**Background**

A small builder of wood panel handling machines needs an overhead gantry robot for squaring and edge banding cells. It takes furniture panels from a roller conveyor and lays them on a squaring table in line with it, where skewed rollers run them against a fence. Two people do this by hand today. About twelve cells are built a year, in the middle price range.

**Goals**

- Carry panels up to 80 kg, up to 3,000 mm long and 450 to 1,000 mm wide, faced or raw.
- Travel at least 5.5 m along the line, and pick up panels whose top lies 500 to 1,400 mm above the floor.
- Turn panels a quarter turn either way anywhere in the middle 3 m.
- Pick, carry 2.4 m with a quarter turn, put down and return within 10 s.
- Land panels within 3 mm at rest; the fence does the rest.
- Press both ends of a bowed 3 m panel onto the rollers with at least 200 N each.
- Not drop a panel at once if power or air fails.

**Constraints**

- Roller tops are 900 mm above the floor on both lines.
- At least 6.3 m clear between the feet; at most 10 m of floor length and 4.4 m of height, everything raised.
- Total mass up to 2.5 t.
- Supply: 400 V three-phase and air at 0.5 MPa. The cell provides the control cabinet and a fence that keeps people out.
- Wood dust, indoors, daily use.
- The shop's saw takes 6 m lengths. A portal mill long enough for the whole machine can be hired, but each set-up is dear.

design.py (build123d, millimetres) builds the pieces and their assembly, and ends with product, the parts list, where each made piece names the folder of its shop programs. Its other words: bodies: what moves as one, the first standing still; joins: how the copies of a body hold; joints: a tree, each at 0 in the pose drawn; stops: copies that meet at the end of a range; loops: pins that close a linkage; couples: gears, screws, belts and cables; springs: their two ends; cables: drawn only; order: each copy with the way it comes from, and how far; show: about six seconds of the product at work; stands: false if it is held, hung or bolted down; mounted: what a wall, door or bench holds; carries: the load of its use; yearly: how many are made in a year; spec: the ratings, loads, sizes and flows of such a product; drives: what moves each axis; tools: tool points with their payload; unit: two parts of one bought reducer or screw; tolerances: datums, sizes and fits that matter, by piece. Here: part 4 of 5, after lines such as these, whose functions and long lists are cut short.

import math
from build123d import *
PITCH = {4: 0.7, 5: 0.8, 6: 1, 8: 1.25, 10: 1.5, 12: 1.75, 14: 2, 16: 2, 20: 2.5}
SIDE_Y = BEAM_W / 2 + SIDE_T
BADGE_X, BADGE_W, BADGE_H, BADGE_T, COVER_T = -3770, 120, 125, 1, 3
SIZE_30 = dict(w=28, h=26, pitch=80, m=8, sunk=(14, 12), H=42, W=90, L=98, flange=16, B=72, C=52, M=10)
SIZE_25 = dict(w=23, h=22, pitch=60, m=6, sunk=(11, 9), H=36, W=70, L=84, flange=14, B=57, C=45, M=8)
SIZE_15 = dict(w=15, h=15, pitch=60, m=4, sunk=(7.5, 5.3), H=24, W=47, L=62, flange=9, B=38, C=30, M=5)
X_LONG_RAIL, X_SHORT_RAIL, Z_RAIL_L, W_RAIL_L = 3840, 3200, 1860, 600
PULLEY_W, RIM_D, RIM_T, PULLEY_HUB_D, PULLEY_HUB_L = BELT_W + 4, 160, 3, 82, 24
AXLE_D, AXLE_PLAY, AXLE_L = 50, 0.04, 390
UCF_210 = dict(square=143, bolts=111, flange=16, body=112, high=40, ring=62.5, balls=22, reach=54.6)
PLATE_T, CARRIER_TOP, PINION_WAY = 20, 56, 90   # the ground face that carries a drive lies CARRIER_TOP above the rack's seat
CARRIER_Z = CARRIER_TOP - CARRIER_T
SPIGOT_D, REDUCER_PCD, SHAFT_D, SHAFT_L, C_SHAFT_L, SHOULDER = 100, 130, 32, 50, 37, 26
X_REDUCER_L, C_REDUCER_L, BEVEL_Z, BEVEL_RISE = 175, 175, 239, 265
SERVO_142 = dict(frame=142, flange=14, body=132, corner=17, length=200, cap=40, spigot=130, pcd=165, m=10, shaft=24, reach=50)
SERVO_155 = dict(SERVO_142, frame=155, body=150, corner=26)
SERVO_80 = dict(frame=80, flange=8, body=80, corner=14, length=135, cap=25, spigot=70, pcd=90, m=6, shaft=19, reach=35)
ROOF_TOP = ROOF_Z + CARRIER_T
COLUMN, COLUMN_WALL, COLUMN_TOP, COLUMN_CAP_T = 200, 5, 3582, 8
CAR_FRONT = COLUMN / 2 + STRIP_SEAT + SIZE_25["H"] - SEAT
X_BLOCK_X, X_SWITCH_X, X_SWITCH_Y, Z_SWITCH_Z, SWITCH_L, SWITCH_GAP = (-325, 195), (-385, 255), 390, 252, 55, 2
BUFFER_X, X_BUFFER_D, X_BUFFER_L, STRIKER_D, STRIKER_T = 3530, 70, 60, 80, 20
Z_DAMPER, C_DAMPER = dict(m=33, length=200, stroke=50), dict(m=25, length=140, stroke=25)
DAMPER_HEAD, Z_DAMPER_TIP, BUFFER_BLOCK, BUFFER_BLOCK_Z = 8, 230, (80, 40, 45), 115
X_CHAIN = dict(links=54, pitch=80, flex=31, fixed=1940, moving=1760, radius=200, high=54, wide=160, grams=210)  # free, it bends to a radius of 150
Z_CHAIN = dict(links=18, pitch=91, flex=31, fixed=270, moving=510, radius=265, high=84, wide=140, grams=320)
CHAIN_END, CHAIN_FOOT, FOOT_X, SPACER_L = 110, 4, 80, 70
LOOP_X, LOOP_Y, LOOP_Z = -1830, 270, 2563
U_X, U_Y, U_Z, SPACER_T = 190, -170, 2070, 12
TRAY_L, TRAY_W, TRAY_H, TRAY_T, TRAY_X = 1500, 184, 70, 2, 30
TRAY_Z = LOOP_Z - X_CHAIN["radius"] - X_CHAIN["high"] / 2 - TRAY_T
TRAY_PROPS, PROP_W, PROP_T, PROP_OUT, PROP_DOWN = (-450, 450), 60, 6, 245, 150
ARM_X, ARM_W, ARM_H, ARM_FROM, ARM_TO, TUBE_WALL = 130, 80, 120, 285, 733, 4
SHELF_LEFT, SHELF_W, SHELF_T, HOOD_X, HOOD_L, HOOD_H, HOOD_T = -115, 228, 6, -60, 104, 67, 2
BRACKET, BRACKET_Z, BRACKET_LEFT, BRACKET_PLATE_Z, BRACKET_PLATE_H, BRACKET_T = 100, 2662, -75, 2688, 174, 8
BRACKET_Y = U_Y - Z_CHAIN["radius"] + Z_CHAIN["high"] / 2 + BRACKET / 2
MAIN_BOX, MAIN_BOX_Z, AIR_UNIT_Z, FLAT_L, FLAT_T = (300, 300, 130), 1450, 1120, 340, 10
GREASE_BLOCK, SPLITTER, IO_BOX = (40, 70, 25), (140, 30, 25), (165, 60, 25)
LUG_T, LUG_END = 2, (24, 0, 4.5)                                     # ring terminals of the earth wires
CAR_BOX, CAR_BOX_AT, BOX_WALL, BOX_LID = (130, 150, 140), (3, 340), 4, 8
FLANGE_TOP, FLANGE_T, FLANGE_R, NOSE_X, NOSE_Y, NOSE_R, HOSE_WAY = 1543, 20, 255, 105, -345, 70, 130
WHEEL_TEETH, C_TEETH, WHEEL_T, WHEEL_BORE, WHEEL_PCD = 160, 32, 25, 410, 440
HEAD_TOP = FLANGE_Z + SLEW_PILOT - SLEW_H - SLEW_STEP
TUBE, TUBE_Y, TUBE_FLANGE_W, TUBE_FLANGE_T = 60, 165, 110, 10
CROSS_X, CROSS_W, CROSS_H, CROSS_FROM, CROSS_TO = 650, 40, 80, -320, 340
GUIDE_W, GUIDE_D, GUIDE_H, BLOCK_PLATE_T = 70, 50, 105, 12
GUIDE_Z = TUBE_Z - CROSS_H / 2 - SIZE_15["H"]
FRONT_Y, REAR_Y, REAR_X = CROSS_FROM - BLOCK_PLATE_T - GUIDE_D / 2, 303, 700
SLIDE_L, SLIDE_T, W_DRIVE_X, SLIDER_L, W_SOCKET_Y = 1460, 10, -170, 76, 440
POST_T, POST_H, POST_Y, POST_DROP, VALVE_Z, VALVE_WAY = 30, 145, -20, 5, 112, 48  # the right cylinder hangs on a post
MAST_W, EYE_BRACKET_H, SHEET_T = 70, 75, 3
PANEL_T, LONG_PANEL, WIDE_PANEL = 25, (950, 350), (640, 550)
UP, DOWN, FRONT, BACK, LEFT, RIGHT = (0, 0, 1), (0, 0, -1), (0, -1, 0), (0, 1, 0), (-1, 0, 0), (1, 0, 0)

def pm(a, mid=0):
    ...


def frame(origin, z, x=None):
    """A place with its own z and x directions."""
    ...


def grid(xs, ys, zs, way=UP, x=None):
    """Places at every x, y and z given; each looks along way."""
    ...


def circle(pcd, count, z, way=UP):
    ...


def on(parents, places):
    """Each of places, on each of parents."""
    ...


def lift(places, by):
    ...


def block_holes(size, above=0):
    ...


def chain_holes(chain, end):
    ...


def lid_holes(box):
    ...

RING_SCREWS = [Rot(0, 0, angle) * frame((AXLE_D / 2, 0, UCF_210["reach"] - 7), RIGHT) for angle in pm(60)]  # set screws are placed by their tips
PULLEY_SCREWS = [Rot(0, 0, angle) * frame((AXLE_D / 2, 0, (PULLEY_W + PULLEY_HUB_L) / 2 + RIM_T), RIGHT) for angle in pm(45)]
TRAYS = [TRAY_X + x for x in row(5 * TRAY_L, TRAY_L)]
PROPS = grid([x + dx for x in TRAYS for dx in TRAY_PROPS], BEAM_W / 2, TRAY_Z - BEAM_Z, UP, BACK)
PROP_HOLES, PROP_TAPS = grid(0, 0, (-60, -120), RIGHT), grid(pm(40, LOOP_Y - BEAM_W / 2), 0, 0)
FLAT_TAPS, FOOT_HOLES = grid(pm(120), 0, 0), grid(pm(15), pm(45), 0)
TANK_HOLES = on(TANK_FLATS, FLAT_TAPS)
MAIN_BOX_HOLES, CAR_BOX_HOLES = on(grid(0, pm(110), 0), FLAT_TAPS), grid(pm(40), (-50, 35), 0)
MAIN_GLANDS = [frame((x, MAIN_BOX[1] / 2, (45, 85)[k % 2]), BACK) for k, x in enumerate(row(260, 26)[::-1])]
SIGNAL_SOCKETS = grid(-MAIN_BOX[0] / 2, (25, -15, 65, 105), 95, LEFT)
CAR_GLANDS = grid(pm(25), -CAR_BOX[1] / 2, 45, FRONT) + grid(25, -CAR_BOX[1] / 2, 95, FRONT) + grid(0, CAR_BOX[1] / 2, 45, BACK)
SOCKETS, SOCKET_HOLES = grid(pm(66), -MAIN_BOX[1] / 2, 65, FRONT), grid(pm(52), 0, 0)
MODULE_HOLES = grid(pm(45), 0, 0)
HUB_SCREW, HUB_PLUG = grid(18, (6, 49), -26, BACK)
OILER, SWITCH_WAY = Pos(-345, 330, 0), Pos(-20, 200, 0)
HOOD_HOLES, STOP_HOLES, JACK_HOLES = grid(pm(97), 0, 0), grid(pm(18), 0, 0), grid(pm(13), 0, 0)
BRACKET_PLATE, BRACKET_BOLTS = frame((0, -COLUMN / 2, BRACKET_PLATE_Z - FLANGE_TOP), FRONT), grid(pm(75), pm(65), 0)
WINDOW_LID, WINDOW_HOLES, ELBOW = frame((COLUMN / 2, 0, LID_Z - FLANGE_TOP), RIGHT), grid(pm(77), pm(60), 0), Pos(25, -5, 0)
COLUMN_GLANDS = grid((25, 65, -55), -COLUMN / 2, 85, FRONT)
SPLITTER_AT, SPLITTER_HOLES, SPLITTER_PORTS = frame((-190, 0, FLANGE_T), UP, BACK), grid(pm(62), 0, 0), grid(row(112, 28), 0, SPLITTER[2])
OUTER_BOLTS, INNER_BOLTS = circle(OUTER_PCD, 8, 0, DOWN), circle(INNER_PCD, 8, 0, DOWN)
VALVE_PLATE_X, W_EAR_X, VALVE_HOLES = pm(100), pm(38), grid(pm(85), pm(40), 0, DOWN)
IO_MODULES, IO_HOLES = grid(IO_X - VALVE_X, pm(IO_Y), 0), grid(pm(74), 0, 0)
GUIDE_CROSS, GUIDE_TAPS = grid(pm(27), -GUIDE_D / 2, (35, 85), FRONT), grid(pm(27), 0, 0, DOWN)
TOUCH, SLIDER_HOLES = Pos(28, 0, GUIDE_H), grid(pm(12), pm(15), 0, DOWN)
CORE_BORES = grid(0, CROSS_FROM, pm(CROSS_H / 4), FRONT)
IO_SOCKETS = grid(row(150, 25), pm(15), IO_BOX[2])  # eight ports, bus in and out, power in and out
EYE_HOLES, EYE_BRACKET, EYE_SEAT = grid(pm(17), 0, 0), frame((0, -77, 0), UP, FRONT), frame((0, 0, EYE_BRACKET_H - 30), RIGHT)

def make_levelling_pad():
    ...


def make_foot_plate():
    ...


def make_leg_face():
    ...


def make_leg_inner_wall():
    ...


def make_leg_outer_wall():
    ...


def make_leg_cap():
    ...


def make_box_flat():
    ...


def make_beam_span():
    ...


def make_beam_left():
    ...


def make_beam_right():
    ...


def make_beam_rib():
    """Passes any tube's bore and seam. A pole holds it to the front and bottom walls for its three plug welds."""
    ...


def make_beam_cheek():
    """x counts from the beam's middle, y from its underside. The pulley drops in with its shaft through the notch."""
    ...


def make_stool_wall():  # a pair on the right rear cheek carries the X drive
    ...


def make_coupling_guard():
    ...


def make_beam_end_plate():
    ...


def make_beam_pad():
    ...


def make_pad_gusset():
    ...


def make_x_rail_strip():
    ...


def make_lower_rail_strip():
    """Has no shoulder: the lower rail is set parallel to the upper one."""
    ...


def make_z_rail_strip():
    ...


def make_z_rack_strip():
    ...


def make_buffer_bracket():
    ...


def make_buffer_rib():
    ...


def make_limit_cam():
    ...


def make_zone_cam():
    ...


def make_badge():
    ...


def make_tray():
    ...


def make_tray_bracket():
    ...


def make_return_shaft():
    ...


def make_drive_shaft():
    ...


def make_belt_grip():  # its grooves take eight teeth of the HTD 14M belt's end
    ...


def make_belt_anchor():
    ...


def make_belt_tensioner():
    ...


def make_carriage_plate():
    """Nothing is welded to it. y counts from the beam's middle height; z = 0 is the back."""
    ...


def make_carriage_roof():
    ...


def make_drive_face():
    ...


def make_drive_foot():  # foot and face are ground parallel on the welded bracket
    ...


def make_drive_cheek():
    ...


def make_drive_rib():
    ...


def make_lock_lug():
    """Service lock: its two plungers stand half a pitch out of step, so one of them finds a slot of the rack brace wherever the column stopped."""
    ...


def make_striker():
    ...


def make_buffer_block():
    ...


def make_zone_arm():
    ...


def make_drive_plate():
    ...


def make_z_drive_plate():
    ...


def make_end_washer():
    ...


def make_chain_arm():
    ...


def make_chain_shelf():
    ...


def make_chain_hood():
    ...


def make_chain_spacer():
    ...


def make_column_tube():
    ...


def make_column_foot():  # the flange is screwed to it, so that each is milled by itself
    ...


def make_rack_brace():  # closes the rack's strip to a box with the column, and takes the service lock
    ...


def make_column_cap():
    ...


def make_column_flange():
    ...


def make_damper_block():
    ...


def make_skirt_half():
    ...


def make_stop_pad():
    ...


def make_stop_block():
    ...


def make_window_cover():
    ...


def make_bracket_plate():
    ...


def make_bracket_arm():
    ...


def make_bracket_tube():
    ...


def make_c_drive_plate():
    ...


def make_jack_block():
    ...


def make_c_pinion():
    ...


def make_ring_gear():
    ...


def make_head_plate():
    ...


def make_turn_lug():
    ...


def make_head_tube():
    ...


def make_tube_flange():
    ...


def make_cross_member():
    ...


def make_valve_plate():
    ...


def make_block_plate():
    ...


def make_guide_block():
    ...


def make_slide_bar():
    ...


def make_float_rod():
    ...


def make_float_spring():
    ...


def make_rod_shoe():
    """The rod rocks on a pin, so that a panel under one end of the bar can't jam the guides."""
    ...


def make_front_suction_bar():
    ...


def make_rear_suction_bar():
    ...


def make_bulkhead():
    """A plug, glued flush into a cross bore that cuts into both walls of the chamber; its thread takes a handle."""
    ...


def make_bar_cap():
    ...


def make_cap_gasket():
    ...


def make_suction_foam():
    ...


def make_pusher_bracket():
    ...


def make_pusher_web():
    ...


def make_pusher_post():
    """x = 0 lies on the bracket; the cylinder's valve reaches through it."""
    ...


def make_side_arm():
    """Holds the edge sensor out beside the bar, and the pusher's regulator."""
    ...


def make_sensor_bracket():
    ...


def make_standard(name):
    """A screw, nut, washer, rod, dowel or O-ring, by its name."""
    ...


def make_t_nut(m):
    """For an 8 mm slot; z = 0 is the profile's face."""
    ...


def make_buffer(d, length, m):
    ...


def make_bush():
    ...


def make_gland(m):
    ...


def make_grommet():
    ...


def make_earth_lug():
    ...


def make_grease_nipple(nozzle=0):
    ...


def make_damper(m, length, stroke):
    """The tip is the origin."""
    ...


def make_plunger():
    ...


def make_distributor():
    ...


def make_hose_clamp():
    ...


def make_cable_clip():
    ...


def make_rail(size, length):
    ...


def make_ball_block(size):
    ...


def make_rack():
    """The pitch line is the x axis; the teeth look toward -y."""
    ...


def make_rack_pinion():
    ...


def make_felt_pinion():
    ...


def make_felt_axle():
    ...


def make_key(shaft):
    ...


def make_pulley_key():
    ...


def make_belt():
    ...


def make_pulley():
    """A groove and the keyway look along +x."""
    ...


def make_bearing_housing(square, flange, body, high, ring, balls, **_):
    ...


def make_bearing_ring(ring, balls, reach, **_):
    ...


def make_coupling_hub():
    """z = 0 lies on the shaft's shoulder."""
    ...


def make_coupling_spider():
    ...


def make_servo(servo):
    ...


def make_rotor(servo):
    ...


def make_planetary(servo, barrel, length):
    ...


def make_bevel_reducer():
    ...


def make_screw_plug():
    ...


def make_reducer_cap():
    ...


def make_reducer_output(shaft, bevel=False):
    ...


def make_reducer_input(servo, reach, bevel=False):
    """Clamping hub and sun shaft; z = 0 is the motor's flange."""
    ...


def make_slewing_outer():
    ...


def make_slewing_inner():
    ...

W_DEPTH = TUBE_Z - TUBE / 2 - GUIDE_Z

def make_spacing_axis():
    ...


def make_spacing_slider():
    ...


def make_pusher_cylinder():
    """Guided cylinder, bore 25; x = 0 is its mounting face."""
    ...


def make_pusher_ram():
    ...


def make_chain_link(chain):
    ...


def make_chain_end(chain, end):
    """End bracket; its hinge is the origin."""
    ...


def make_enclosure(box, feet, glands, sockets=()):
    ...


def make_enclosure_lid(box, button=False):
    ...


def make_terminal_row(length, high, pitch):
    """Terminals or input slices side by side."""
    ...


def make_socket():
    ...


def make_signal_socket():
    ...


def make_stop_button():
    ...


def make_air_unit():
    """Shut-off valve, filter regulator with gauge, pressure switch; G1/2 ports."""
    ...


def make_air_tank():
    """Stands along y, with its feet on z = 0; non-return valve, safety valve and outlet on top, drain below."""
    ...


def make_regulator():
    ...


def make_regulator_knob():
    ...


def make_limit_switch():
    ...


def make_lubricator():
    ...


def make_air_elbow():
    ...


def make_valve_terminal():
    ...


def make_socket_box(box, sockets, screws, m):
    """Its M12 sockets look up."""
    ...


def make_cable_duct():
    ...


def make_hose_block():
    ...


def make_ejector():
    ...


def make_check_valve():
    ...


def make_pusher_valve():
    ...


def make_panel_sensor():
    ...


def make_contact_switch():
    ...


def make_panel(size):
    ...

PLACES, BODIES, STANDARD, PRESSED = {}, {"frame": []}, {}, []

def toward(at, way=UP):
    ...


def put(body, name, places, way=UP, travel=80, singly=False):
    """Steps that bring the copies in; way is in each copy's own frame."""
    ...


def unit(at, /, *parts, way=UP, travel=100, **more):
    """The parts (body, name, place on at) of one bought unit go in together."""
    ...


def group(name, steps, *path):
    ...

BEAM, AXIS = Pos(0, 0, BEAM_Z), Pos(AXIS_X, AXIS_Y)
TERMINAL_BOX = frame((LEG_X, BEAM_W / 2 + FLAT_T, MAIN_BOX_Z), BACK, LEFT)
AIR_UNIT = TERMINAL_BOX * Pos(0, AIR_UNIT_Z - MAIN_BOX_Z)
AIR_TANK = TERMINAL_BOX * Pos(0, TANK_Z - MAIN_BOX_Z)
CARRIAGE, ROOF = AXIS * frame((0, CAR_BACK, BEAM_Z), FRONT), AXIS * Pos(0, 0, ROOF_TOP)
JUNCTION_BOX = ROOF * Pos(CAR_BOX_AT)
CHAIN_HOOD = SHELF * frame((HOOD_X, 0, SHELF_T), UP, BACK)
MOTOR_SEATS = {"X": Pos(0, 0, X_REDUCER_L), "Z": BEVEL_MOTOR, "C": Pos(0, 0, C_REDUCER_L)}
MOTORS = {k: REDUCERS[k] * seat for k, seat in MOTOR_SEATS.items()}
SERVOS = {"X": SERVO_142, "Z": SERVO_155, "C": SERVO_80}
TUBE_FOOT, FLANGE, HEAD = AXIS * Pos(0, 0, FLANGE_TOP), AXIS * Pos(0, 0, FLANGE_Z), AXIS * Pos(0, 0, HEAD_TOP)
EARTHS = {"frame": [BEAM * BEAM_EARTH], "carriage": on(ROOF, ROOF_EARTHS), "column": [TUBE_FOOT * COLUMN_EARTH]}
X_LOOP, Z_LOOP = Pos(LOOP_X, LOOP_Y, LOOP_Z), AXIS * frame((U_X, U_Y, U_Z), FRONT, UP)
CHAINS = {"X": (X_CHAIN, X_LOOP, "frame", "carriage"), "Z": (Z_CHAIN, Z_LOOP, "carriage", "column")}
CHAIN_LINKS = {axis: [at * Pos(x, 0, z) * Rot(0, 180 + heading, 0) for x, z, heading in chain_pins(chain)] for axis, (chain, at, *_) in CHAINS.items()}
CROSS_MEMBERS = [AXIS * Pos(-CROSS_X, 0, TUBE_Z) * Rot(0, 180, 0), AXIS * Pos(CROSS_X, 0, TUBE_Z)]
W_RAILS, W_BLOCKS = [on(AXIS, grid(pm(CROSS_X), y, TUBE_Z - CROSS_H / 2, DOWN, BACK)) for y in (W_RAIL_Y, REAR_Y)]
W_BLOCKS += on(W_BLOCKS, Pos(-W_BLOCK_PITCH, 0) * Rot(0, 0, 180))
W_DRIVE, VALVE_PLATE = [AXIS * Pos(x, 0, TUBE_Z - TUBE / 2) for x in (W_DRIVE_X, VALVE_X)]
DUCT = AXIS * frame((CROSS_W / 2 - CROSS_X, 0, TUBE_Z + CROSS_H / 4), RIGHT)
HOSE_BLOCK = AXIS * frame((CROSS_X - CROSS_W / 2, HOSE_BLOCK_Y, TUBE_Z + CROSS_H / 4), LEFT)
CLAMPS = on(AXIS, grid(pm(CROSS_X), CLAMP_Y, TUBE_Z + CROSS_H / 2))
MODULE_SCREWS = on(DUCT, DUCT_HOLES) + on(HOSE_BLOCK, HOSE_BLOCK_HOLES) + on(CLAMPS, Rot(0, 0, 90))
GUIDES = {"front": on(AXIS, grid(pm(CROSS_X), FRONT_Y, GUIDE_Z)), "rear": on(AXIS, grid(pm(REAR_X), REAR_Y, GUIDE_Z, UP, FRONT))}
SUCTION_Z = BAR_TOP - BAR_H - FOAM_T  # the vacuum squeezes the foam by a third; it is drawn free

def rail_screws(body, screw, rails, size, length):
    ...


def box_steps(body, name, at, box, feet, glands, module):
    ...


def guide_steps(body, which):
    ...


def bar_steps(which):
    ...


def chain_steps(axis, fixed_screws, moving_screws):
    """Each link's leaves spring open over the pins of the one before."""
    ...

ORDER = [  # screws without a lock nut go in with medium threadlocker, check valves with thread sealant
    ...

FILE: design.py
    *put("head", "W rail", W_RAILS), *rail_screws("head", "ISO4762 M4x20", W_RAILS, SIZE_15, W_RAIL_L),
    *put("slide", "W ball block", W_BLOCKS[2:], LEFT, 220), *put("slide", "W ball block", W_BLOCKS[:2], RIGHT, 100),
    *unit(W_DRIVE, ("head", "Spacing axis"), ("slide", "Spacing slider", Pos(0, REAR_Y, -W_DEPTH)), way=DOWN),
    *put("head", "ISO4762 M4x12", on(W_DRIVE, grid(W_EAR_X, pm(TUBE_Y), -6, DOWN))),
    *put("head", "Valve plate", lift(VALVE_PLATE, -SHEET_T), DOWN), *put("head", "Cable duct", DUCT), *put("head", "Hose clamp", CLAMPS),
    *put("head", "Hose block", HOSE_BLOCK), *put("head", "ISO4762 M4x35", lift(MODULE_SCREWS, 25)), *put("head", "Valve terminal", VALVE_PLATE),
    *put("head", "ISO4762 M4x12", on(VALVE_PLATE, grid(VALVE_PLATE_X, pm(TUBE_Y), -SHEET_T, DOWN))),
    *put("head", "ISO4762 M5x12", on(lift(VALVE_PLATE, -SHEET_T), VALVE_HOLES)),
    *put("head", "Head input module", on(VALVE_PLATE, IO_MODULES)), *put("head", "ISO4762 M4x30", lift(on(on(VALVE_PLATE, IO_MODULES), IO_HOLES), IO_BOX[2])),
    *put("slide", "Slide bar", AXIS * Pos(0, REAR_Y, GUIDE_Z - SLIDE_T), DOWN),
    *put("slide", "ISO4762 M5x16", on(W_BLOCKS, block_holes(SIZE_15, SLIDE_T)) + on(W_DRIVE * Pos(0, REAR_Y, -W_DEPTH - SLIDE_T), SLIDER_HOLES)),
    *guide_steps("slide", "rear"), *put("slide", "ISO4762 M6x20", lift(on(GUIDES["rear"], GUIDE_TAPS), SLIDE_T)),
    *put("head", "Block plate", on(AXIS, grid(pm(CROSS_X), CROSS_FROM, GUIDE_Z)), FRONT),
    *put("head", "ISO10642 M8x30", lift(on(CROSS_MEMBERS, CORE_BORES), BLOCK_PLATE_T)),
    *guide_steps("head", "front"), *put("head", "ISO4762 M6x60", on(GUIDES["front"], GUIDE_CROSS)),
    *bar_steps("front"), *bar_steps("rear"),
    # chains, boxes and covers
    *put("frame", "Tray bracket", on(BEAM, PROPS), RIGHT), *put("frame", "ISO4762 M8x16", lift(on(on(BEAM, PROPS), PROP_HOLES), PROP_T)),
    *put("frame", "Tray", grid(TRAYS, LOOP_Y, TRAY_Z, UP, BACK), RIGHT, 250, singly=True),
    *put("frame", "ISO7380 M6x10", lift(on(on(BEAM, PROPS), PROP_TAPS), TRAY_T)),
    *group("chain bracket", [
        *put("column", "Bracket plate", TUBE_FOOT * BRACKET_PLATE), *put("column", "Bracket arm", AXIS * frame((0, -COLUMN / 2 - BRACKET_T, BRACKET_Z), FRONT)),
        *put("column", "Bracket tube", AXIS * Pos(0, BRACKET_Y, BRACKET_Z), FRONT)], (0, -10, 0), (0, 0, 400)),
    *put("column", "ISO4017 M6x25", lift(on(TUBE_FOOT * BRACKET_PLATE, BRACKET_BOLTS), BRACKET_T), travel=40),
    *put("column", "ISO7040 M6", on(on(TUBE_FOOT * BRACKET_PLATE, BRACKET_BOLTS), frame((0, 0, -COLUMN_WALL), DOWN)), travel=30),  # through the window
    *chain_steps("X", "ISO4762 M6x16", "ISO4762 M6x12"), *put("frame", "ISO7040 M6", on(on(X_LOOP, chain_holes(X_CHAIN, "fixed")), frame((0, 0, -TRAY_T), DOWN))),
    *put("carriage", "Chain spacer", Z_LOOP * Pos(Z_CHAIN["fixed"] + FOOT_X, 0, U_Y - CAR_FRONT)),
    *chain_steps("Z", "ISO4762 M6x25", "ISO4762 M6x16"), *put("column", "ISO7040 M6", on(on(Z_LOOP, chain_holes(Z_CHAIN, "moving")), frame((0, 0, -TUBE_WALL), DOWN)), travel=30),
    *put("carriage", "Chain hood", CHAIN_HOOD), *put("carriage", "ISO7380 M5x10", lift(on(CHAIN_HOOD, HOOD_HOLES), HOOD_T)),
    *put("carriage", "Lubricator", ROOF * OILER), *put("carriage", "Grommet", ROOF * SWITCH_WAY),
    *(step for body, studs in EARTHS.items() for step in [*put(body, "Earth lug", studs, travel=30), *put(body, "ISO7380 M5x10", lift(studs, LUG_T), travel=30)]),
    *box_steps("carriage", "Junction box", JUNCTION_BOX, CAR_BOX, CAR_BOX_HOLES, CAR_GLANDS, "Carriage input module"),
    *box_steps("frame", "Terminal box", TERMINAL_BOX, MAIN_BOX, MAIN_BOX_HOLES, MAIN_GLANDS, "Terminal row"),
    *put("frame", "Supply socket", on(TERMINAL_BOX, SOCKETS)), *put("frame", "ISO4762 M4x12", lift(on(on(TERMINAL_BOX, SOCKETS), SOCKET_HOLES), 5)),
    *put("frame", "Signal socket", on(TERMINAL_BOX, SIGNAL_SOCKETS)), *put("frame", "Stop button", TERMINAL_BOX * Pos(0, -80, MAIN_BOX[2] + BOX_LID)),
    *put("frame", "Air service unit", AIR_UNIT), *put("frame", "ISO4762 M6x12", lift(on(AIR_UNIT, FLAT_TAPS), 4)),
    *put("frame", "Air tank", AIR_TANK), *put("frame", "ISO4762 M6x12", lift(on(AIR_TANK, TANK_HOLES), 4)),
    *put("column", "Gland", on(TUBE_FOOT, COLUMN_GLANDS), travel=30),
    *group("window cover", [*put("column", "Window cover", TUBE_FOOT * WINDOW_LID), *put("column", "Air elbow", lift(TUBE_FOOT * WINDOW_LID * ELBOW, COVER_T)),
                            *put("column", "ISO4035 M20x1.5", TUBE_FOOT * WINDOW_LID * ELBOW * frame((0, 0, 0), DOWN))], (200, 0, 0)),
    *put("column", "ISO7380 M5x10", lift(on(TUBE_FOOT * WINDOW_LID, WINDOW_HOLES), COVER_T)),
    *put("frame", "Badge", BEAM * frame((BADGE_X, -SIDE_Y, 0), FRONT)),
    *put("front bar", "Long panel", on(AXIS, grid((-615, 535), -312, SUCTION_Z)), DOWN),
    *put("rear bar", "Wide panel", AXIS * Pos(305, 447, SUCTION_Z), DOWN),
]


def placed(name, piece=None):
    piece = piece or make_standard(STANDARD[name])
    return [at * piece for at in PLACES[name]]


if __name__ == "__main__":
    assembly = Compound(children=[
        *placed("Levelling pad", make_levelling_pad()),  # Levelling pad
        *placed("Foot plate", make_foot_plate()),  # Foot plate
        *placed("Leg face", make_leg_face()),  # Leg face
        *placed("Leg inner wall", make_leg_inner_wall()),  # Leg inner wall
        *placed("Leg outer wall", make_leg_outer_wall()),  # Leg outer wall
        *placed("Leg cap", make_leg_cap()),  # Leg cap
        *placed("Box flat", make_box_flat()),  # Box flat
        *placed("Beam left", make_beam_left()),  # Beam left
        *placed("Beam rib", make_beam_rib()),  # Beam rib
        *placed("Beam right", make_beam_right()),  # Beam right
        *placed("Beam end plate", make_beam_end_plate()),  # Beam end plate
        *placed("Beam pad", make_beam_pad()),  # Beam pad
        *placed("Pad gusset", make_pad_gusset()),  # Pad gusset
        *placed("X rail strip", make_x_rail_strip()),  # X rail strip
        *placed("Lower rail strip", make_lower_rail_strip()),  # Lower rail strip
        *placed("Beam span", make_beam_span()),  # Beam span
        *placed("Beam cheek", make_beam_cheek()),  # Beam cheek
        *placed("Stool wall", make_stool_wall()),  # Stool wall
        *placed("X rail", make_rail(SIZE_30, X_LONG_RAIL)),  # X rail
        *placed("X short rail", make_rail(SIZE_30, X_SHORT_RAIL)),  # X short rail
        *placed("Rack", make_rack()),  # Rack
        *placed("X ball block", make_ball_block(SIZE_30)),  # X ball block
        *placed("Carriage plate", make_carriage_plate()),  # Carriage plate
        *placed("Carriage roof", make_carriage_roof()),  # Carriage roof
        *placed("Striker", make_striker()),  # Striker
        *placed("Buffer block", make_buffer_block()),  # Buffer block
        *placed("Lock lug", make_lock_lug()),  # Lock lug
        *placed("Lock plunger", make_plunger()),  # Lock plunger
        *placed("Grease distributor", make_distributor()),  # Grease distributor
        *placed("Drive foot", make_drive_foot()),  # Drive foot
        *placed("Drive cheek", make_drive_cheek()),  # Drive cheek
        *placed("Drive rib", make_drive_rib()),  # Drive rib
        *placed("Drive face", make_drive_face()),  # Drive face
        *placed("Chain spacer", make_chain_spacer()),  # Chain spacer
        *placed("Chain arm", make_chain_arm()),  # Chain arm
        *placed("Chain shelf", make_chain_shelf()),  # Chain shelf
        *placed("Z ball block", make_ball_block(SIZE_25)),  # Z ball block
        *placed("Stop buffer", make_damper(**Z_DAMPER)),  # Stop buffer
        *placed("Limit switch", make_limit_switch()),  # Limit switch
        *placed("Buffer bracket", make_buffer_bracket()),  # Buffer bracket
        *placed("Buffer rib", make_buffer_rib()),  # Buffer rib
        *placed("X buffer", make_buffer(X_BUFFER_D, X_BUFFER_L, 12)),  # X buffer
        *placed("Limit cam", make_limit_cam()),  # Limit cam
        *placed("Zone cam", make_zone_cam()),  # Zone cam
        *placed("Zone arm", make_zone_arm()),  # Zone arm
        *placed("Return shaft", make_return_shaft()),  # Return shaft
        *placed("Drive shaft", make_drive_shaft()),  # Drive shaft
        *placed("Pulley key", make_pulley_key()),  # Pulley key
        *placed("Pulley", make_pulley()),  # Pulley
        *placed("Flanged bearing", make_bearing_housing(**UCF_210)),  # Flanged bearing
        *placed("Flanged bearing ring", make_bearing_ring(**UCF_210)),  # Flanged bearing ring
        *placed("Coupling hub", make_coupling_hub()),  # Coupling hub
        *placed("Coupling spider", make_coupling_spider()),  # Coupling spider
        *placed("Coupling guard", make_coupling_guard()),  # Coupling guard
        *placed("Belt", make_belt()),  # Belt
        *placed("Belt grip", make_belt_grip()),  # Belt grip
        *placed("Belt tensioner", make_belt_tensioner()),  # Belt tensioner
        *placed("Belt anchor", make_belt_anchor()),  # Belt anchor
        *placed("Felt axle", make_felt_axle()),  # Felt axle
        *placed("Felt pinion", make_felt_pinion()),  # Felt pinion
        *placed("X reducer", make_planetary(SERVO_142, 110, X_REDUCER_L)),  # X reducer
        *placed("X reducer output", make_reducer_output(SHAFT_L)),  # X reducer output
        *placed("X reducer input", make_reducer_input(SERVO_142, X_REDUCER_L - 36)),  # X reducer input
        *placed("Drive plate", make_drive_plate()),  # Drive plate
        *placed("Z drive plate", make_z_drive_plate()),  # Z drive plate
        *placed("Key", make_key(SHAFT_L)),  # Key
        *placed("Rack pinion", make_rack_pinion()),  # Rack pinion
        *placed("End washer", make_end_washer()),  # End washer
        *placed("X motor", make_servo(SERVO_142)),  # X motor
        *placed("X motor rotor", make_rotor(SERVO_142)),  # X motor rotor
        *placed("Screw plug", make_screw_plug()),  # Screw plug
        *placed("Column flange", make_column_flange()),  # Column flange
        *placed("Skirt half", make_skirt_half()),  # Skirt half
        *placed("Damper block", make_damper_block()),  # Damper block
        *placed("Turn buffer", make_damper(**C_DAMPER)),  # Turn buffer
        *placed("Switch splitter", make_socket_box(SPLITTER, SPLITTER_PORTS, SPLITTER_HOLES, 5)),  # Switch splitter
        *placed("Column foot", make_column_foot()),  # Column foot
        *placed("Column tube", make_column_tube()),  # Column tube
        *placed("Column cap", make_column_cap()),  # Column cap
        *placed("Stop pad", make_stop_pad()),  # Stop pad
        *placed("Z rail strip", make_z_rail_strip()),  # Z rail strip
        *placed("Z rack strip", make_z_rack_strip()),  # Z rack strip

        *placed("Rack brace", make_rack_brace()),  # Rack brace
        *placed("Z rail", make_rail(SIZE_25, Z_RAIL_L)),  # Z rail
        *placed("Stop block", make_stop_block()),  # Stop block
        *placed("Z reducer", make_bevel_reducer()),  # Z reducer
        *placed("Z reducer output", make_reducer_output(SHAFT_L, bevel=True)),  # Z reducer output
        *placed("Z reducer input", make_reducer_input(SERVO_155, BEVEL_RISE - 31, bevel=True)),  # Z reducer input
        *placed("Z reducer cap", make_reducer_cap()),  # Z reducer cap
        *placed("Z motor", make_servo(SERVO_155)),  # Z motor
        *placed("Z motor rotor", make_rotor(SERVO_155)),  # Z motor rotor
        *placed("Grease nipple", make_grease_nipple()),  # Grease nipple
        *placed("Gear nipple", make_grease_nipple(FLANGE_TOP - HEAD_TOP - WHEEL_T - 3)),  # Gear nipple
        *placed("Slewing outer ring", make_slewing_outer()),  # Slewing outer ring
        *placed("Slewing inner ring", make_slewing_inner()),  # Slewing inner ring
        *placed("Head plate", make_head_plate()),  # Head plate
        *placed("Head tube", make_head_tube()),  # Head tube
        *placed("Tube flange", make_tube_flange()),  # Tube flange
        *placed("Ring gear", make_ring_gear()),  # Ring gear
        *placed("Turn lug", make_turn_lug()),  # Turn lug
        *placed("C reducer", make_planetary(SERVO_80, 130, C_REDUCER_L)),  # C reducer
        *placed("C reducer output", make_reducer_output(C_SHAFT_L)),  # C reducer output
        *placed("C reducer input", make_reducer_input(SERVO_80, C_REDUCER_L - 36)),  # C reducer input
        *placed("C drive plate", make_c_drive_plate()),  # C drive plate
        *placed("C key", make_key(C_SHAFT_L)),  # C key
        *placed("C pinion", make_c_pinion()),  # C pinion
        *placed("C motor", make_servo(SERVO_80)),  # C motor
        *placed("C motor rotor", make_rotor(SERVO_80)),  # C motor rotor
        *placed("Jack block", make_jack_block()),  # Jack block
        *placed("Cross member", make_cross_member()),  # Cross member
        *placed("T-nut M4", make_t_nut(4)),  # T-nut M4
        *placed("T-nut M8", make_t_nut(8)),  # T-nut M8
        *placed("W rail", make_rail(SIZE_15, W_RAIL_L)),  # W rail
        *placed("W ball block", make_ball_block(SIZE_15)),  # W ball block
        *placed("Spacing axis", make_spacing_axis()),  # Spacing axis
        *placed("Spacing slider", make_spacing_slider()),  # Spacing slider
        *placed("Valve plate", make_valve_plate()),  # Valve plate
        *placed("Head input module", make_socket_box(IO_BOX, IO_SOCKETS, IO_HOLES, 4)),  # Head input module
        *placed("Cable duct", make_cable_duct()),  # Cable duct
        *placed("Hose clamp", make_hose_clamp()),  # Hose clamp
        *placed("Cable clip", make_cable_clip()),  # Cable clip
        *placed("Hose block", make_hose_block()),  # Hose block
        *placed("Valve terminal", make_valve_terminal()),  # Valve terminal
        *placed("Slide bar", make_slide_bar()),  # Slide bar
        *placed("Guide block", make_guide_block()),  # Guide block
        *placed("Bush", make_bush()),  # Bush
        *placed("Contact switch", make_contact_switch()),  # Contact switch
        *placed("Block plate", make_block_plate()),  # Block plate
        *placed("Front suction bar", make_front_suction_bar()),  # Front suction bar
        *placed("Bulkhead", make_bulkhead()),  # Bulkhead
        *placed("Cap gasket", make_cap_gasket()),  # Cap gasket
        *placed("Bar cap", make_bar_cap()),  # Bar cap
        *placed("Check valve", make_check_valve()),  # Check valve
        *placed("Suction foam", make_suction_foam()),  # Suction foam
        *placed("Ejector", make_ejector()),  # Ejector
        *placed("Rod shoe", make_rod_shoe()),  # Rod shoe
        *placed("Float rod", make_float_rod()),  # Float rod
        *placed("Float spring", make_float_spring()),  # Float spring
        *placed("Pusher bracket", make_pusher_bracket()),  # Pusher bracket
        *placed("Pusher web", make_pusher_web()),  # Pusher web
        *placed("Pusher cylinder", make_pusher_cylinder()),  # Pusher cylinder
        *placed("Pusher ram", make_pusher_ram()),  # Pusher ram
        *placed("Pusher valve", make_pusher_valve()),  # Pusher valve
        *placed("Pusher pad", make_buffer(50, 40, 8)),  # Pusher pad
        *placed("Sensor bracket", make_sensor_bracket()),  # Sensor bracket
        *placed("Panel sensor", make_panel_sensor()),  # Panel sensor
        *placed("Pusher post", make_pusher_post()),  # Pusher post
        *placed("Side arm", make_side_arm()),  # Side arm
        *placed("Regulator", make_regulator()),  # Regulator
        *placed("Regulator knob", make_regulator_knob()),  # Regulator knob
        *placed("Rear suction bar", make_rear_suction_bar()),  # Rear suction bar
        *placed("Tray bracket", make_tray_bracket()),  # Tray bracket
        *placed("Tray", make_tray()),  # Tray
        *placed("Bracket plate", make_bracket_plate()),  # Bracket plate
        *placed("Bracket arm", make_bracket_arm()),  # Bracket arm
        *placed("Bracket tube", make_bracket_tube()),  # Bracket tube
        *placed("X chain fixed end", make_chain_end(X_CHAIN, "fixed")),  # X chain fixed end
        *placed("X chain link", make_chain_link(X_CHAIN)),  # X chain link
        *placed("X chain moving end", make_chain_end(X_CHAIN, "moving")),  # X chain moving end
        *placed("Z chain fixed end", make_chain_end(Z_CHAIN, "fixed")),  # Z chain fixed end
        *placed("Z chain link", make_chain_link(Z_CHAIN)),  # Z chain link
        *placed("Z chain moving end", make_chain_end(Z_CHAIN, "moving")),  # Z chain moving end
        *placed("Chain hood", make_chain_hood()),  # Chain hood
        *placed("Lubricator", make_lubricator()),  # Lubricator
        *placed("Grommet", make_grommet()),  # Grommet
        *placed("Earth lug", make_earth_lug()),  # Earth lug
        *placed("Junction box", make_enclosure(CAR_BOX, CAR_BOX_HOLES, CAR_GLANDS)),  # Junction box
        *placed("Carriage input module", make_terminal_row(108, 60, 12)),  # Carriage input module
        *placed("Gland", make_gland(20)),  # Gland
        *placed("Junction box lid", make_enclosure_lid(CAR_BOX)),  # Junction box lid
        *placed("Terminal box", make_enclosure(MAIN_BOX, MAIN_BOX_HOLES, MAIN_GLANDS + SIGNAL_SOCKETS, SOCKETS)),  # Terminal box
        *placed("Terminal row", make_terminal_row(42 * 6.2, 70, 6.2)),  # Terminal row
        *placed("Terminal box lid", make_enclosure_lid(MAIN_BOX, button=True)),  # Terminal box lid
        *placed("Supply socket", make_socket()),  # Supply socket
        *placed("Signal socket", make_signal_socket()),  # Signal socket
        *placed("Stop button", make_stop_button()),  # Stop button
        *placed("Air service unit", make_air_unit()),  # Air service unit
        *placed("Air tank", make_air_tank()),  # Air tank
        *placed("Window cover", make_window_cover()),  # Window cover
        *placed("Air elbow", make_air_elbow()),  # Air elbow
        *placed("Badge", make_badge()),  # Badge
        *placed("Long panel", make_panel(LONG_PANEL)),  # Long panel
        *placed("Wide panel", make_panel(WIDE_PANEL)),  # Wide panel
        *placed("Anchor rod M20x70"),  # Anchor rod M20x70
        *placed("Button screw M5x10"),  # Button screw M5x10
        *placed("Button screw M5x20"),  # Button screw M5x20
        *placed("Button screw M6x10"),  # Button screw M6x10
        *placed("Cap screw M10x25"),  # Cap screw M10x25
        *placed("Cap screw M10x30"),  # Cap screw M10x30
        *placed("Cap screw M10x35"),  # Cap screw M10x35
        *placed("Cap screw M10x40"),  # Cap screw M10x40
        *placed("Cap screw M12x180", make_standard("ISO4762 M12x180")),  # Cap screw M12x180
        *placed("Cap screw M4x12"),  # Cap screw M4x12
        *placed("Cap screw M4x16"),  # Cap screw M4x16
        *placed("Cap screw M4x20"),  # Cap screw M4x20
        *placed("Cap screw M4x30"),  # Cap screw M4x30
        *placed("Cap screw M4x35"),  # Cap screw M4x35
        *placed("Cap screw M5x12"),  # Cap screw M5x12
        *placed("Cap screw M5x16"),  # Cap screw M5x16
        *placed("Cap screw M5x20"),  # Cap screw M5x20
        *placed("Cap screw M5x30"),  # Cap screw M5x30
        *placed("Cap screw M5x35"),  # Cap screw M5x35
        *placed("Cap screw M5x40"),  # Cap screw M5x40
        *placed("Cap screw M6x12"),  # Cap screw M6x12
        *placed("Cap screw M6x16"),  # Cap screw M6x16
        *placed("Cap screw M6x20"),  # Cap screw M6x20
        *placed("Cap screw M6x25"),  # Cap screw M6x25
        *placed("Cap screw M6x30"),  # Cap screw M6x30
        *placed("Cap screw M6x35"),  # Cap screw M6x35
        *placed("Cap screw M6x50"),  # Cap screw M6x50
        *placed("Cap screw M6x60"),  # Cap screw M6x60
        *placed("Cap screw M8x16"),  # Cap screw M8x16
        *placed("Cap screw M8x20"),  # Cap screw M8x20
        *placed("Cap screw M8x25"),  # Cap screw M8x25
        *placed("Cap screw M8x30"),  # Cap screw M8x30
        *placed("Countersunk screw M10x25"),  # Countersunk screw M10x25
        *placed("Countersunk screw M8x30"),  # Countersunk screw M8x30
        *placed("Countersunk screw M8x35"),  # Countersunk screw M8x35
        *placed("Dowel 12x35"),  # Dowel 12x35
        *placed("Dowel 8x30"),  # Dowel 8x30
        *placed("Dowel 8x60"),  # Dowel 8x60
        *placed("Hex bolt M10x35"),  # Hex bolt M10x35
        *placed("Hex bolt M14x30"),  # Hex bolt M14x30
        *placed("Hex bolt M16x40"),  # Hex bolt M16x40
        *placed("Hex bolt M20x50"),  # Hex bolt M20x50
        *placed("Hex bolt M6x25"),  # Hex bolt M6x25
        *placed("Hex bolt M8x40"),  # Hex bolt M8x40
        *placed("Lock nut M6"),  # Lock nut M6
        *placed("Nut M20"),  # Nut M20
        *placed("O-ring 20x2.5"),  # O-ring 20x2.5
        *placed("Set screw M10x10"),  # Set screw M10x10
        *placed("Set screw M10x16"),  # Set screw M10x16
        *placed("Thin nut M12x1"),  # Thin nut M12x1
        *placed("Thin nut M20"),  # Thin nut M20
        *placed("Thin nut M20x1.5"),  # Thin nut M20x1.5
        *placed("Thin nut M8"),  # Thin nut M8
        *placed("Washer M10"),  # Washer M10
        *placed("Washer M16"),  # Washer M16
        *placed("Washer M20"),  # Washer M20
    ])


# ---------------------------------------------------------------- pieces
WHITE, RED, DARK, ZINC, BLACKENED, ALUMINIUM = "#e3e9ee paint", "#d1082a paint", "#33303a paint", "zinc steel", "blackened steel", "aluminium"
BLACK, GREY, PLASTIC = "#1c1f24 paint", "#b4bac0 paint", "#2b2e33 plastic"
S235, S355, EXTRUDED, MACHINED = "mild steel S235", "structural steel S355", "aluminium 6063-T6", "aluminium 6061-T6"
MADE = [
    (S355, WHITE, ["Foot plate", "Leg cap", "Beam span", "Beam left", "Beam right", "Beam cheek", "Beam pad", "Carriage plate", "Carriage roof", "Drive face", "Drive foot"]),
    (S235, WHITE, ["Leg face", "Leg inner wall", "Leg outer wall", "Box flat", "Beam rib", "Beam end plate", "Pad gusset", "Stool wall", "Coupling guard",
                   "X rail strip", "Lower rail strip", "Buffer bracket", "Buffer rib", "Tray", "Tray bracket", "Drive cheek", "Drive rib", "Striker",
                   "Chain arm", "Chain shelf", "Chain hood", "Chain spacer", "Bracket plate", "Bracket arm", "Bracket tube", "Zone cam"]),
    (S355, RED, ["Column tube", "Column foot", "Rack brace", "Column flange", "Head plate", "Head tube"]),
    (S235, RED, ["Column cap", "Skirt half", "Damper block", "Z rail strip", "Z rack strip", "Stop pad", "Window cover", "Tube flange", "Pusher bracket", "Pusher web"]),
    (S235, DARK, ["Limit cam"]),
    (S235, ZINC, ["Levelling pad", "Stop block", "Buffer block", "Lock lug", "Turn lug", "Jack block", "Zone arm", "Valve plate", "Sensor bracket",
                  "Belt grip", "Belt anchor", "Belt tensioner"]),
    ("free-cutting steel 11SMnPb30", ZINC, ["End washer"]),
    ("steel C45", BLACKENED, ["Ring gear", "Return shaft", "Drive shaft"]), ("steel C45", "chrome", ["Float rod"]),
    ("alloy steel 42CrMo4", BLACKENED, ["C pinion"]), ("spring steel", "steel", ["Float spring"]),
    (EXTRUDED, ALUMINIUM, ["Cross member", "Front suction bar", "Rear suction bar"]),
    (MACHINED, ALUMINIUM, ["Drive plate", "Z drive plate", "C drive plate", "Pusher post", "Side arm", "Block plate", "Guide block", "Slide bar", "Rod shoe", "Bulkhead"]),
    (MACHINED, DARK, ["Bar cap", "Badge"]),
    ("rubber NBR", "black rubber", ["Cap gasket"]), ("foam", "#3a3d42 rubber", ["Suction foam"]),
]


def tapped(places, d, depth, pitch=None, male=False):
    return [{"male": male, "d": d, "pitch": pitch or PITCH[d], "from": list(at.position), "to": list((at * Pos(0, 0, -depth)).position)} for at in on(places, Pos())]


def stud(d, length, pitch=None):
    return tapped(Pos(), d, length, pitch, True)


def bought(name, finish, material, grams, threads=()):
    return {"bought": name, "finish": finish, "material": material, "grams": grams, **({"threads": threads} if threads else {})}


def box_threads(box, glands):
    return tapped(lid_holes(box), 4, 12) + tapped(lift(MODULE_HOLES, 12), 4, 10) + tapped(glands, 20, BOX_WALL, 1.5)


def damper(size, joules, grams):
    m, front = size["m"], size["stroke"] + DAMPER_HEAD
    return bought(f"hydraulic safety shock absorber M{m} x 1.5, stroke {size['stroke']}, {joules} J", BLACKENED, "steel", grams, tapped(Pos(0, 0, -front), m, size["length"] - front, 1.5, True))


def guide(axis, size, name, rail_grams, block_grams):
    return {f"{axis} rail": bought(name, "#59616b steel", "steel", rail_grams),
            f"{axis} ball block": bought(name, "steel", "steel", block_grams, tapped(block_holes(size), size["M"], size["flange"]))}


def geared_motor(axis, motor, motor_grams, reducer, reducer_grams):
    servo = SERVOS[axis]
    threads = tapped(circle(REDUCER_PCD, 4, 0, DOWN), 8, 18) + tapped(on(MOTOR_SEATS[axis], circle(servo["pcd"], 4, 0)), servo["m"], 18)
    threads += tapped(MOTOR_SEATS[axis] * HUB_PLUG, 12, 14, 1.5) + (tapped(circle(84, 4, BEVEL_Z + 75), 5, 14) if axis == "Z" else [])
    return {f"{axis} motor": bought(motor, BLACK, "aluminium", motor_grams[0]), f"{axis} motor rotor": bought(motor, "steel", "steel", motor_grams[1]),
            f"{axis} reducer": bought(reducer, BLACK, "steel", reducer_grams[0], threads),
            f"{axis} reducer output": bought(reducer, "steel", "steel", reducer_grams[1], tapped(frame((0, 0, -SHOULDER - (C_SHAFT_L if axis == "C" else SHAFT_L)), DOWN), 10, 22)),
            f"{axis} reducer input": bought(reducer, "steel", "steel", reducer_grams[2], tapped(lift(HUB_SCREW, -7), 6, 14))}


RACK_SET = "helical rack set, module 3, hardened and ground: rack 29 x 29 x 1500, pinion 20 teeth"
FELT_SET = "felt lubrication pinion on its axle, module 3, 18 teeth"
SLEWING = "four-point slewing ball bearing 160 x 295 x 40, lip sealed, with two grease ways"
SPACING = "ball screw linear actuator, stroke 410, lead 5, with integrated servo 24 V 100 W"
CYLINDER = "guided double-acting pneumatic cylinder, bore 25, stroke 100"
FLANGED = "four-bolt flanged ball bearing unit UCF 210, bore 50, self-aligning, sealed, with grease nipple"
COUPLING = "elastomer jaw coupling size 42, 450 Nm, bores 32 with keyway"
REGULATOR = "miniature air pressure regulator with push-in fittings and locking knob"
BOUGHT = {
    **guide("X", SIZE_30, "linear ball guide size 30, hardened rail and flanged block with wipers", 17200, 1090),
    **guide("Z", SIZE_25, "linear ball guide size 25, hardened rail and flanged block with wipers", 6000, 590),
    **guide("W", SIZE_15, "linear ball guide size 15, hardened rail and flanged block with wipers", 870, 170),
    **geared_motor("X", "AC servo motor 400 V 3 kW 9.5 Nm with absolute encoder, thermal protector and brake", (9000, 4500), "planetary gearbox size 115, 12:1", (6200, 2000, 800)),
    **geared_motor("Z", "AC servo motor 400 V 5 kW 15.9 Nm with absolute encoder, thermal protector and 40 Nm brake", (13000, 6000), "bevel planetary gearbox size 115, 10:1", (14000, 4000, 1200)),
    **geared_motor("C", "AC servo motor 400 V 0.75 kW 2.4 Nm with absolute encoder, thermal protector and brake", (2400, 1100), "planetary gearbox size 115, 30:1", (6500, 1900, 800)),
    "Rack": bought(RACK_SET, "#6a7078 steel", "steel", 8700), "Rack pinion": bought(RACK_SET, "steel", "steel", 750),
    "Felt pinion": bought(FELT_SET, "grey felt", "felt", 25),
    "Felt axle": bought(FELT_SET, "steel", "steel", 50, tapped(Pos(0, 0, CARRIER_Z + 15), 10, 15, male=True)),
    "Screw plug": bought("screw plug DIN 906 M12 x 1.5", BLACKENED, "steel", 7, stud(12, 10, 1.5)),
    "Key": bought("parallel key DIN 6885 A 10 x 8 x 45", "steel", "steel", 27), "C key": bought("parallel key DIN 6885 A 10 x 8 x 32", "steel", "steel", 19),
    "Slewing outer ring": bought(SLEWING, "steel", "steel", 6400), "Slewing inner ring": bought(SLEWING, "steel", "steel", 6000, tapped(INNER_BOLTS, 10, 24)),
    "Spacing axis": bought(SPACING, BLACK, "aluminium", 3400), "Spacing slider": bought(SPACING, "steel", "steel", 400, tapped(SLIDER_HOLES, 5, 10)),
    "Pusher cylinder": bought(CYLINDER, ALUMINIUM, "aluminium", 1100, tapped(frame((0, 0, VALVE_Z), LEFT), 10, 7, 1)),
    "Pusher ram": bought(CYLINDER, "steel", "steel", 800, tapped(frame((0, 0, -16), DOWN), 8, 12)),
    "Pusher valve": bought("5/2 solenoid valve 24 V 1 W", GREY, "aluminium", 150, stud(10, 6, 1)),
    "Pusher pad": bought("polyurethane buffer 50 x 40 with M8 steel stud", "#b3204a rubber", "rubber", 110, stud(8, 10)),
    "Regulator": bought(REGULATOR, ALUMINIUM, "aluminium", 110, tapped(on(EYE_HOLES, Rot(180, 0, 0)), 5, 12)), "Regulator knob": bought(REGULATOR, PLASTIC, "PA6", 15),
    "Belt": bought("toothed timing belt HTD 14M, 100 wide, white polyurethane with steel cords, 17 m", "#f1f4f6 rubber", "TPU", 18500),
    "Pulley": bought("flanged timing belt pulley HTD 14M, 34 teeth, for a belt 100 wide, bore 50 with keyway", ZINC, "steel", 12400,
                     tapped(lift(PULLEY_SCREWS, (PULLEY_HUB_D - AXLE_D) / 2), 10, (PULLEY_HUB_D - AXLE_D) / 2)),
    "Cap screw M12x180": bought("socket head cap screw M12 x 180, grade 8.8, threaded to the head", BLACKENED, "steel", 150, stud(12, 180)),
    "Pulley key": bought("parallel key DIN 6885 A 14 x 9 x 80", "steel", "steel", 76),
    "Flanged bearing": bought(FLANGED, "#26323f paint", "cast iron", 2000),
    "Flanged bearing ring": bought(FLANGED, BLACKENED, "steel", 500, tapped(lift(RING_SCREWS, (UCF_210["ring"] - AXLE_D) / 2), 10, (UCF_210["ring"] - AXLE_D) / 2)),
    "Coupling hub": bought(COUPLING, BLACKENED, "steel", 2700), "Coupling spider": bought(COUPLING, "red rubber", "TPU", 70),
    "X buffer": bought("cellular polyurethane buffer 70 x 60, stroke 45, 300 J, with M12 steel stud", "black rubber", "rubber", 230, stud(12, 10)),
    "Stop buffer": damper(Z_DAMPER, 620, 650), "Turn buffer": damper(C_DAMPER, 210, 300),
    "Lock plunger": bought("indexing plunger M20 x 1.5 with rest position, hardened pin 12, stroke 15", BLACKENED, "steel", 190, stud(20, PLATE_T, 1.5)),
    "Grease distributor": bought("progressive grease distributor, eight outlets, with nipple", ZINC, "steel", 450),
    "Hose clamp": bought("twin hose clamp on a stand-off", "grey plastic", "PA6", 60), "Cable clip": bought("screw-on cable clip", "grey plastic", "PA6", 10),
    "Cable duct": bought("slotted cable duct 30 x 25", PLASTIC, "PVC", 70),
    "Bush": bought("wrapped plain bearing bush 20 x 23 x 25, PTFE lined", "bronze", "bronze", 19),
    "T-nut M8": bought("T-slot nut M8 for slot 8", ZINC, "steel", 12, tapped(Pos(0, 0, -1), 8, 9)),
    "T-nut M4": bought("T-slot nut M4 for slot 8", ZINC, "steel", 14, tapped(Pos(0, 0, -1), 4, 9)),
    "Grease nipple": bought("grease nipple DIN 71412 M6", ZINC, "steel", 4, stud(6, 6)),
    "Gear nipple": bought("grease nipple DIN 71412 M6 with nozzle tube", ZINC, "steel", 7, stud(6, 6)),
    **{f"{axis} chain {part}": bought(f"energy chain {chain['high']} x {chain['wide']}, pitch {chain['pitch']}, with end brackets", PLASTIC, "PA6-GF30", chain["grams"])
       for axis, (chain, *_) in CHAINS.items() for part in ("fixed end", "link", "moving end")},
    "Terminal box": bought("die-cast enclosure 300 x 300 x 138, IP65", GREY, "aluminium", 2800, box_threads(MAIN_BOX, MAIN_GLANDS + SIGNAL_SOCKETS) + tapped(on(SOCKETS, SOCKET_HOLES), 4, BOX_WALL)),
    "Terminal box lid": bought("die-cast enclosure 300 x 300 x 138, IP65", GREY, "aluminium", 1100),
    "Junction box": bought("die-cast enclosure 130 x 150 x 148, IP65", GREY, "aluminium", 1100, box_threads(CAR_BOX, CAR_GLANDS)),
    "Junction box lid": bought("die-cast enclosure 130 x 150 x 148, IP65", WHITE, "aluminium", 290),
    "Terminal row": bought("terminal block row 500 V 32 A, 42 ways, with earth terminals", "grey plastic", "PA6", 600),
    "Carriage input module": bought("fieldbus input and output module 24 V 3 W", "grey plastic", "PC", 200),
    "Head input module": bought("fieldbus input and output module IP67 24 V 3 W: eight M12 ports with IO-Link master, D-coded bus and L-coded 16 A power in and out", PLASTIC, "PA6", 380),
    "Switch splitter": bought("passive M12 distribution box IP67, four ports", PLASTIC, "PA6", 130),
    "Signal socket": bought("keyed, shielded M23 signal connector socket, M20 x 1.5 thread", "nickel", "brass", 60, stud(20, 7, 1.5)),
    "Supply socket": bought("keyed heavy-duty connector socket 500 V 40 A", GREY, "aluminium", 220),
    "Stop button": bought("emergency stop button 22 mm, two channels, 24 V", "red plastic", "PA6", 60, stud(22, 12, 1)),
    "Gland": bought("EMC cable gland M20 x 1.5 with shield contact", "nickel", "brass", 40, stud(20, 7, 1.5)),
    "Grommet": bought("rubber cable sleeve for a 14 mm hole", "black rubber", "rubber", 3),
    "Earth lug": bought("ring terminal 6 mm2 for M5, with contact washer", "nickel", "copper", 4),
    "Air service unit": bought("air service unit G1/2: shut-off valve, filter regulator, pressure switch 24 V", GREY, "aluminium", 1300),
    "Air tank": bought("compressed air tank 50 l with feet, non-return valve in the inlet, safety valve and drain", GREY, "steel", 20000),
    "Air elbow": bought("bulkhead elbow M20 x 1.5 for 12 mm hose", "nickel", "brass", 90, stud(20, 18, 1.5)),
    "Limit switch": bought("inductive proximity switch M12, 24 V, sensing range 4 mm", "nickel", "brass", 30, stud(12, SWITCH_L, 1)),
    "Contact switch": bought("inductive proximity switch 12 x 30, 24 V, sensing range 4 mm", PLASTIC, "PA6", 15),
    "Panel sensor": bought("optical distance sensor 24 V 1 W", GREY, "zinc", 120, tapped(on(EYE_HOLES, Rot(180, 0, 0)), 5, 12)),
    "Lubricator": bought("single-point lubricator 24 V 2 W, 250 cm3", "grey plastic", "PA6", 700, stud(10, 12)),
    "Valve terminal": bought("valve terminal with six normally open valves and bus node, 24 V 8 W", ALUMINIUM, "aluminium", 1700, tapped(VALVE_HOLES, 5, 12)),
    "Hose block": bought("two-way hose connector block with push-in fittings", ALUMINIUM, "aluminium", 160),
    "Ejector": bought("multi-stage vacuum ejector with normally open valve, non-return valve, blow-off, filter and vacuum switch, IO-Link, 24 V 2 W, air consumption 120 l/min", "#3b4256 plastic", "PA6-GF30", 380),
    "Check valve": bought("vacuum check valve M10 x 1 with dust screen", ALUMINIUM, "aluminium", 4, stud(10, 12, 1)),
    "Long panel": {**bought("melamine faced panel 950 x 350 x 25", "#e6eaf0 paint", "MDF", 5400), "prop": True},
    "Wide panel": {**bought("melamine faced panel 640 x 550 x 25", "#e6eaf0 paint", "MDF", 5700), "prop": True},
}
BOUGHT["X short rail"] = {**BOUGHT["X rail"], "grams": 14300}
BOUGHT["Z reducer cap"] = bought(BOUGHT["Z reducer"]["bought"], "steel", "steel", 900)
BOUGHT["Terminal box lid"]["threads"] = tapped(Pos(0, -80, MAIN_BOX[2] + BOX_LID), 22, BOX_WALL, 1)


def join(how, first, name, numbers=None):
    return [[f"{name}-{k}", first, how] for k in numbers or range(1, len(PLACES[name]) + 1)]


JOINS = [  # all welds are MAG fillets, but for the beam's two butt seams, which are ground flush, and the plug welds of its ribs
    # the legs' walls are welded to foot and cap as well
    *(pair for k in (1, 2) for plate_name in ("Foot plate", "Leg cap", "Leg inner wall", "Leg outer wall") for pair in join("weld", f"{plate_name}-{k}", "Leg face", (2 * k - 1, 2 * k))),
    *join("weld", "Leg face-4", "Box flat"),
    *join("weld", "Beam span-1", "Beam rib", (1, 2, 3)), *join("weld", "Beam span-1", "X rail strip"), *join("weld", "Beam span-1", "Lower rail strip"),
    *(pair for k in range(1, 5) for pair in join("weld", f"Beam cheek-{k}", "Pad gusset", range(3 * k - 2, 3 * k + 1))),
    *join("weld", "Beam cheek-4", "Stool wall"), *join("glue", "Beam cheek-2", "Badge"),  # acrylic adhesive
    *(pair for k, half in ((1, "Beam left-1"), (2, "Beam right-1")) for pair in [
        *join("weld", half, "Beam span"), *join("weld", half, "Beam rib", [3 + k]), *join("weld", half, "Beam pad", [k]),
        *(pair for piece in (half, f"Beam pad-{k}", f"Beam end plate-{k}") for pair in join("weld", piece, "Beam cheek", (2 * k - 1, 2 * k))),
        *join("weld", f"Beam pad-{k}", "Beam end plate", [k]), *join("weld", f"Beam pad-{k}", "Pad gusset", range(6 * k - 5, 6 * k + 1)),
        *join("weld", half, "X rail strip", [3 * k - 2]), *join("weld", half, "Lower rail strip", [3 * k - 2]),
        *join("weld", half, "Buffer bracket", [k]), *join("weld", f"Buffer bracket-{k}", "Buffer rib", (2 * k - 1, 2 * k)),
        *join("press", f"Leg cap-{k}", "Dowel 12x35", (2 * k - 1, 2 * k)), *join("press", f"Beam pad-{k}", "Dowel 12x35", (2 * k - 1, 2 * k)),
        *join("weld", f"Pusher bracket-{k}", "Pusher web", (2 * k - 1, 2 * k))]),
    *(pair for end in ("Drive face-1", "Drive foot-1") for name in ("Drive cheek", "Drive rib") for pair in join("weld", end, name)), *join("weld", "Drive cheek-1", "Drive rib"),
    *join("weld", "Chain arm-1", "Chain shelf"),
    *(pair for name in ("Column foot", "Column cap", "Stop pad", "Z rail strip", "Z rack strip", "Rack brace") for pair in join("weld", "Column tube-1", name)),
    *join("weld", "Z rack strip-1", "Rack brace"), *join("weld", "Column flange-1", "Skirt half"), *join("weld", "Column flange-1", "Damper block"),
    *join("weld", "Bracket arm-1", "Bracket plate"), *join("weld", "Bracket arm-1", "Bracket tube"),
    *join("weld", "Head plate-1", "Head tube"), *join("weld", "Head tube-1", "Tube flange", (2, 3)), *join("weld", "Head tube-2", "Tube flange", (1, 4)),
    *PRESSED, *join("press", "Carriage roof-1", "Grommet"),
    *(pair for k in range(1, 5) for pair in [*join("press", f"Guide block-{k}", "Bush", (2 * k - 1, 2 * k)), *join("press", f"Float rod-{k}", "Dowel 8x60", [k])]),
    *(pair for k, bar in ((1, "Front suction bar-1"), (2, "Rear suction bar-1")) for pair in [*join("glue", bar, "Bulkhead", [k]), *join("glue", bar, "Suction foam", (2 * k - 1, 2 * k))]),
    *([f"{axis} motor rotor-1", f"{axis} reducer input-1", "clamp"] for axis in MOTORS),
]

# ---------------------------------------------------------------- cables and hoses
# The cabinet stands apart, with the isolator, the safety controller and a breaker for each drive and rail; its leads plug into the terminal box.
#   Power comes through the two supply sockets to the terminal row: motors and brakes 18, rails 6, stop button 4, pressure switch 3, earth 2; 33 of 42 ways.
#   The three encoder cables and the fieldbus pass the terminals unbroken, each to a shielded signal socket of its own. The glands earth the shields.
# 400 V from the X drive (18 A peak):  cable 4 x 2.5 + brake pair, up the right leg, X motor.
# 400 V from the Z drive (24 A peak):  cable 4 x 2.5 + brake pair, X chain, Z motor.
# 400 V from the C drive (6 A peak):   cable 4 x 1 + brake pair, both chains, column, C motor.
#   Each drive switches its brake (24 V, 1 A) and reads its encoder through a green cable; each motor has its earth core.
# Earth, 6 mm2: from the terminal row to studs of their own on the beam, the carriage and the column.
# 24 V 10 A, switched: cable 2 x 4, both chains, column, spacing servo (4.2 A, 8.3 A peak); its bus lead comes from the rear head input module.
# Two more 24 V rails (4 x 1.5) and the fieldbus share one cable, to the carriage input module and the valve terminal; a power and a bus lead go on to the head input modules:
#   4 A, always on: nine limit switches (X 2, zone 1, Z 2, C 4), lubricator, four ejectors with vacuum switches, four contact switches, two panel sensors;
#   2 A, switched: two pusher valves. Each of the head's twelve devices has a port and a lead of its own. The pressure switch hangs on the terminal row.
# The stop button, an overtravel switch, the gate of the cell's fence, or the zone switch off its cams while neither crosswise switch sees the lug, stops the drives
#   at peak torque; then both safe-torque-off channels and the switched rails open, and the brakes close. The fence, which guards the open belt and rack, belongs to the cell.
# Air, 0.5 MPa: tank, service unit, both chains, column, valve terminal, ejectors and pusher valves. Without 24 V the normally open valves keep the ejectors
#   running; when the air supply fails, the tank does, while the pressure switch has the load set down. After that each ejector's non-return valve shuts its zone.
ORANGE, GREEN, PALE, SOOT, EARTH = "#d98a7a rubber", "#9db8a6 rubber", "#dfe3e8 rubber", "#25272b rubber", "#b9c49a rubber"


def run(body, origin, bend, *corners):
    """Points and directions along corners that are rounded with the radius bend."""
    points = [(origin * Pos(c)).position for c in corners]
    ways = [(b - a).normalized() for a, b in zip(points, points[1:])]
    room = [(b - a).length * (0.95 if k in (0, len(ways) - 1) else 0.48) for k, (a, b) in enumerate(zip(points, points[1:]))]
    through = [(points[0], ways[0])]
    for k in range(1, len(points) - 1):
        back = min(bend * math.tan(math.radians(ways[k - 1].get_angle(ways[k])) / 2), room[k - 1], room[k])
        through += [(points[k] - ways[k - 1] * back, ways[k - 1]), (points[k] + ways[k] * back, ways[k])]
    return [[body, [round(v, 1) for v in at], [round(v, 4) for v in way]] for at, way in [*through, (points[-1], ways[-1])]]


def cable(d, finish, *runs):
    return {"d": d, "finish": finish, "through": [point for part in runs for point in part]}


def in_chain(axis, lane):
    places = on(CHAIN_LINKS[axis], Pos(FOOT_X / 2, lane))
    return [[f"{axis} link {k}", [round(v, 1) for v in at.position], toward(at, RIGHT)] for k, at in enumerate(places, 1)]


LOWER_RUN, UPPER_RUN = pm(X_CHAIN["radius"], LOOP_Z)
HANG_FRONT, HANG_REAR = pm(Z_CHAIN["radius"], U_Y)
GLANDS = [at.position for at in on(TERMINAL_BOX, MAIN_GLANDS)]
TERMINAL_Z = MAIN_BOX_Z + 22
BOX_X, BOX_Y, BOX_Z = *CAR_BOX_AT, ROOF_TOP + 45


def trunk(start, lane):
    """From the right leg up to the tray, along it and through the X chain."""
    x, y = start[-1][0], LOOP_Y + lane
    return run("frame", Pos(), 70, *start, (x, y, 2150), (x, y, LOWER_RUN), (3700, y, LOWER_RUN), (3500, y, TRAY_Z + 14), (600, y, TRAY_Z + 14),
               (400, y, LOWER_RUN), (240, y, LOWER_RUN)) + in_chain("X", lane)


def from_gland(k, dy=0):
    """From the terminal row, or an encoder's signal socket, up through a gland."""
    x, y, _ = GLANDS[k]
    return [*(from_socket(k) if k in (4, 5, 6) else [(x, min(y, 205) + dy, TERMINAL_Z), (x, y + dy, TERMINAL_Z + 80)]), (x, y + dy, 1850)]


def from_socket(k):
    (x, y, _), socket = GLANDS[k], (TERMINAL_BOX * SIGNAL_SOCKETS[k - 4] * Pos(0, 0, -7)).position
    return [tuple(socket), (x, socket.Y, socket.Z), (x, y, MAIN_BOX_Z + 135)]
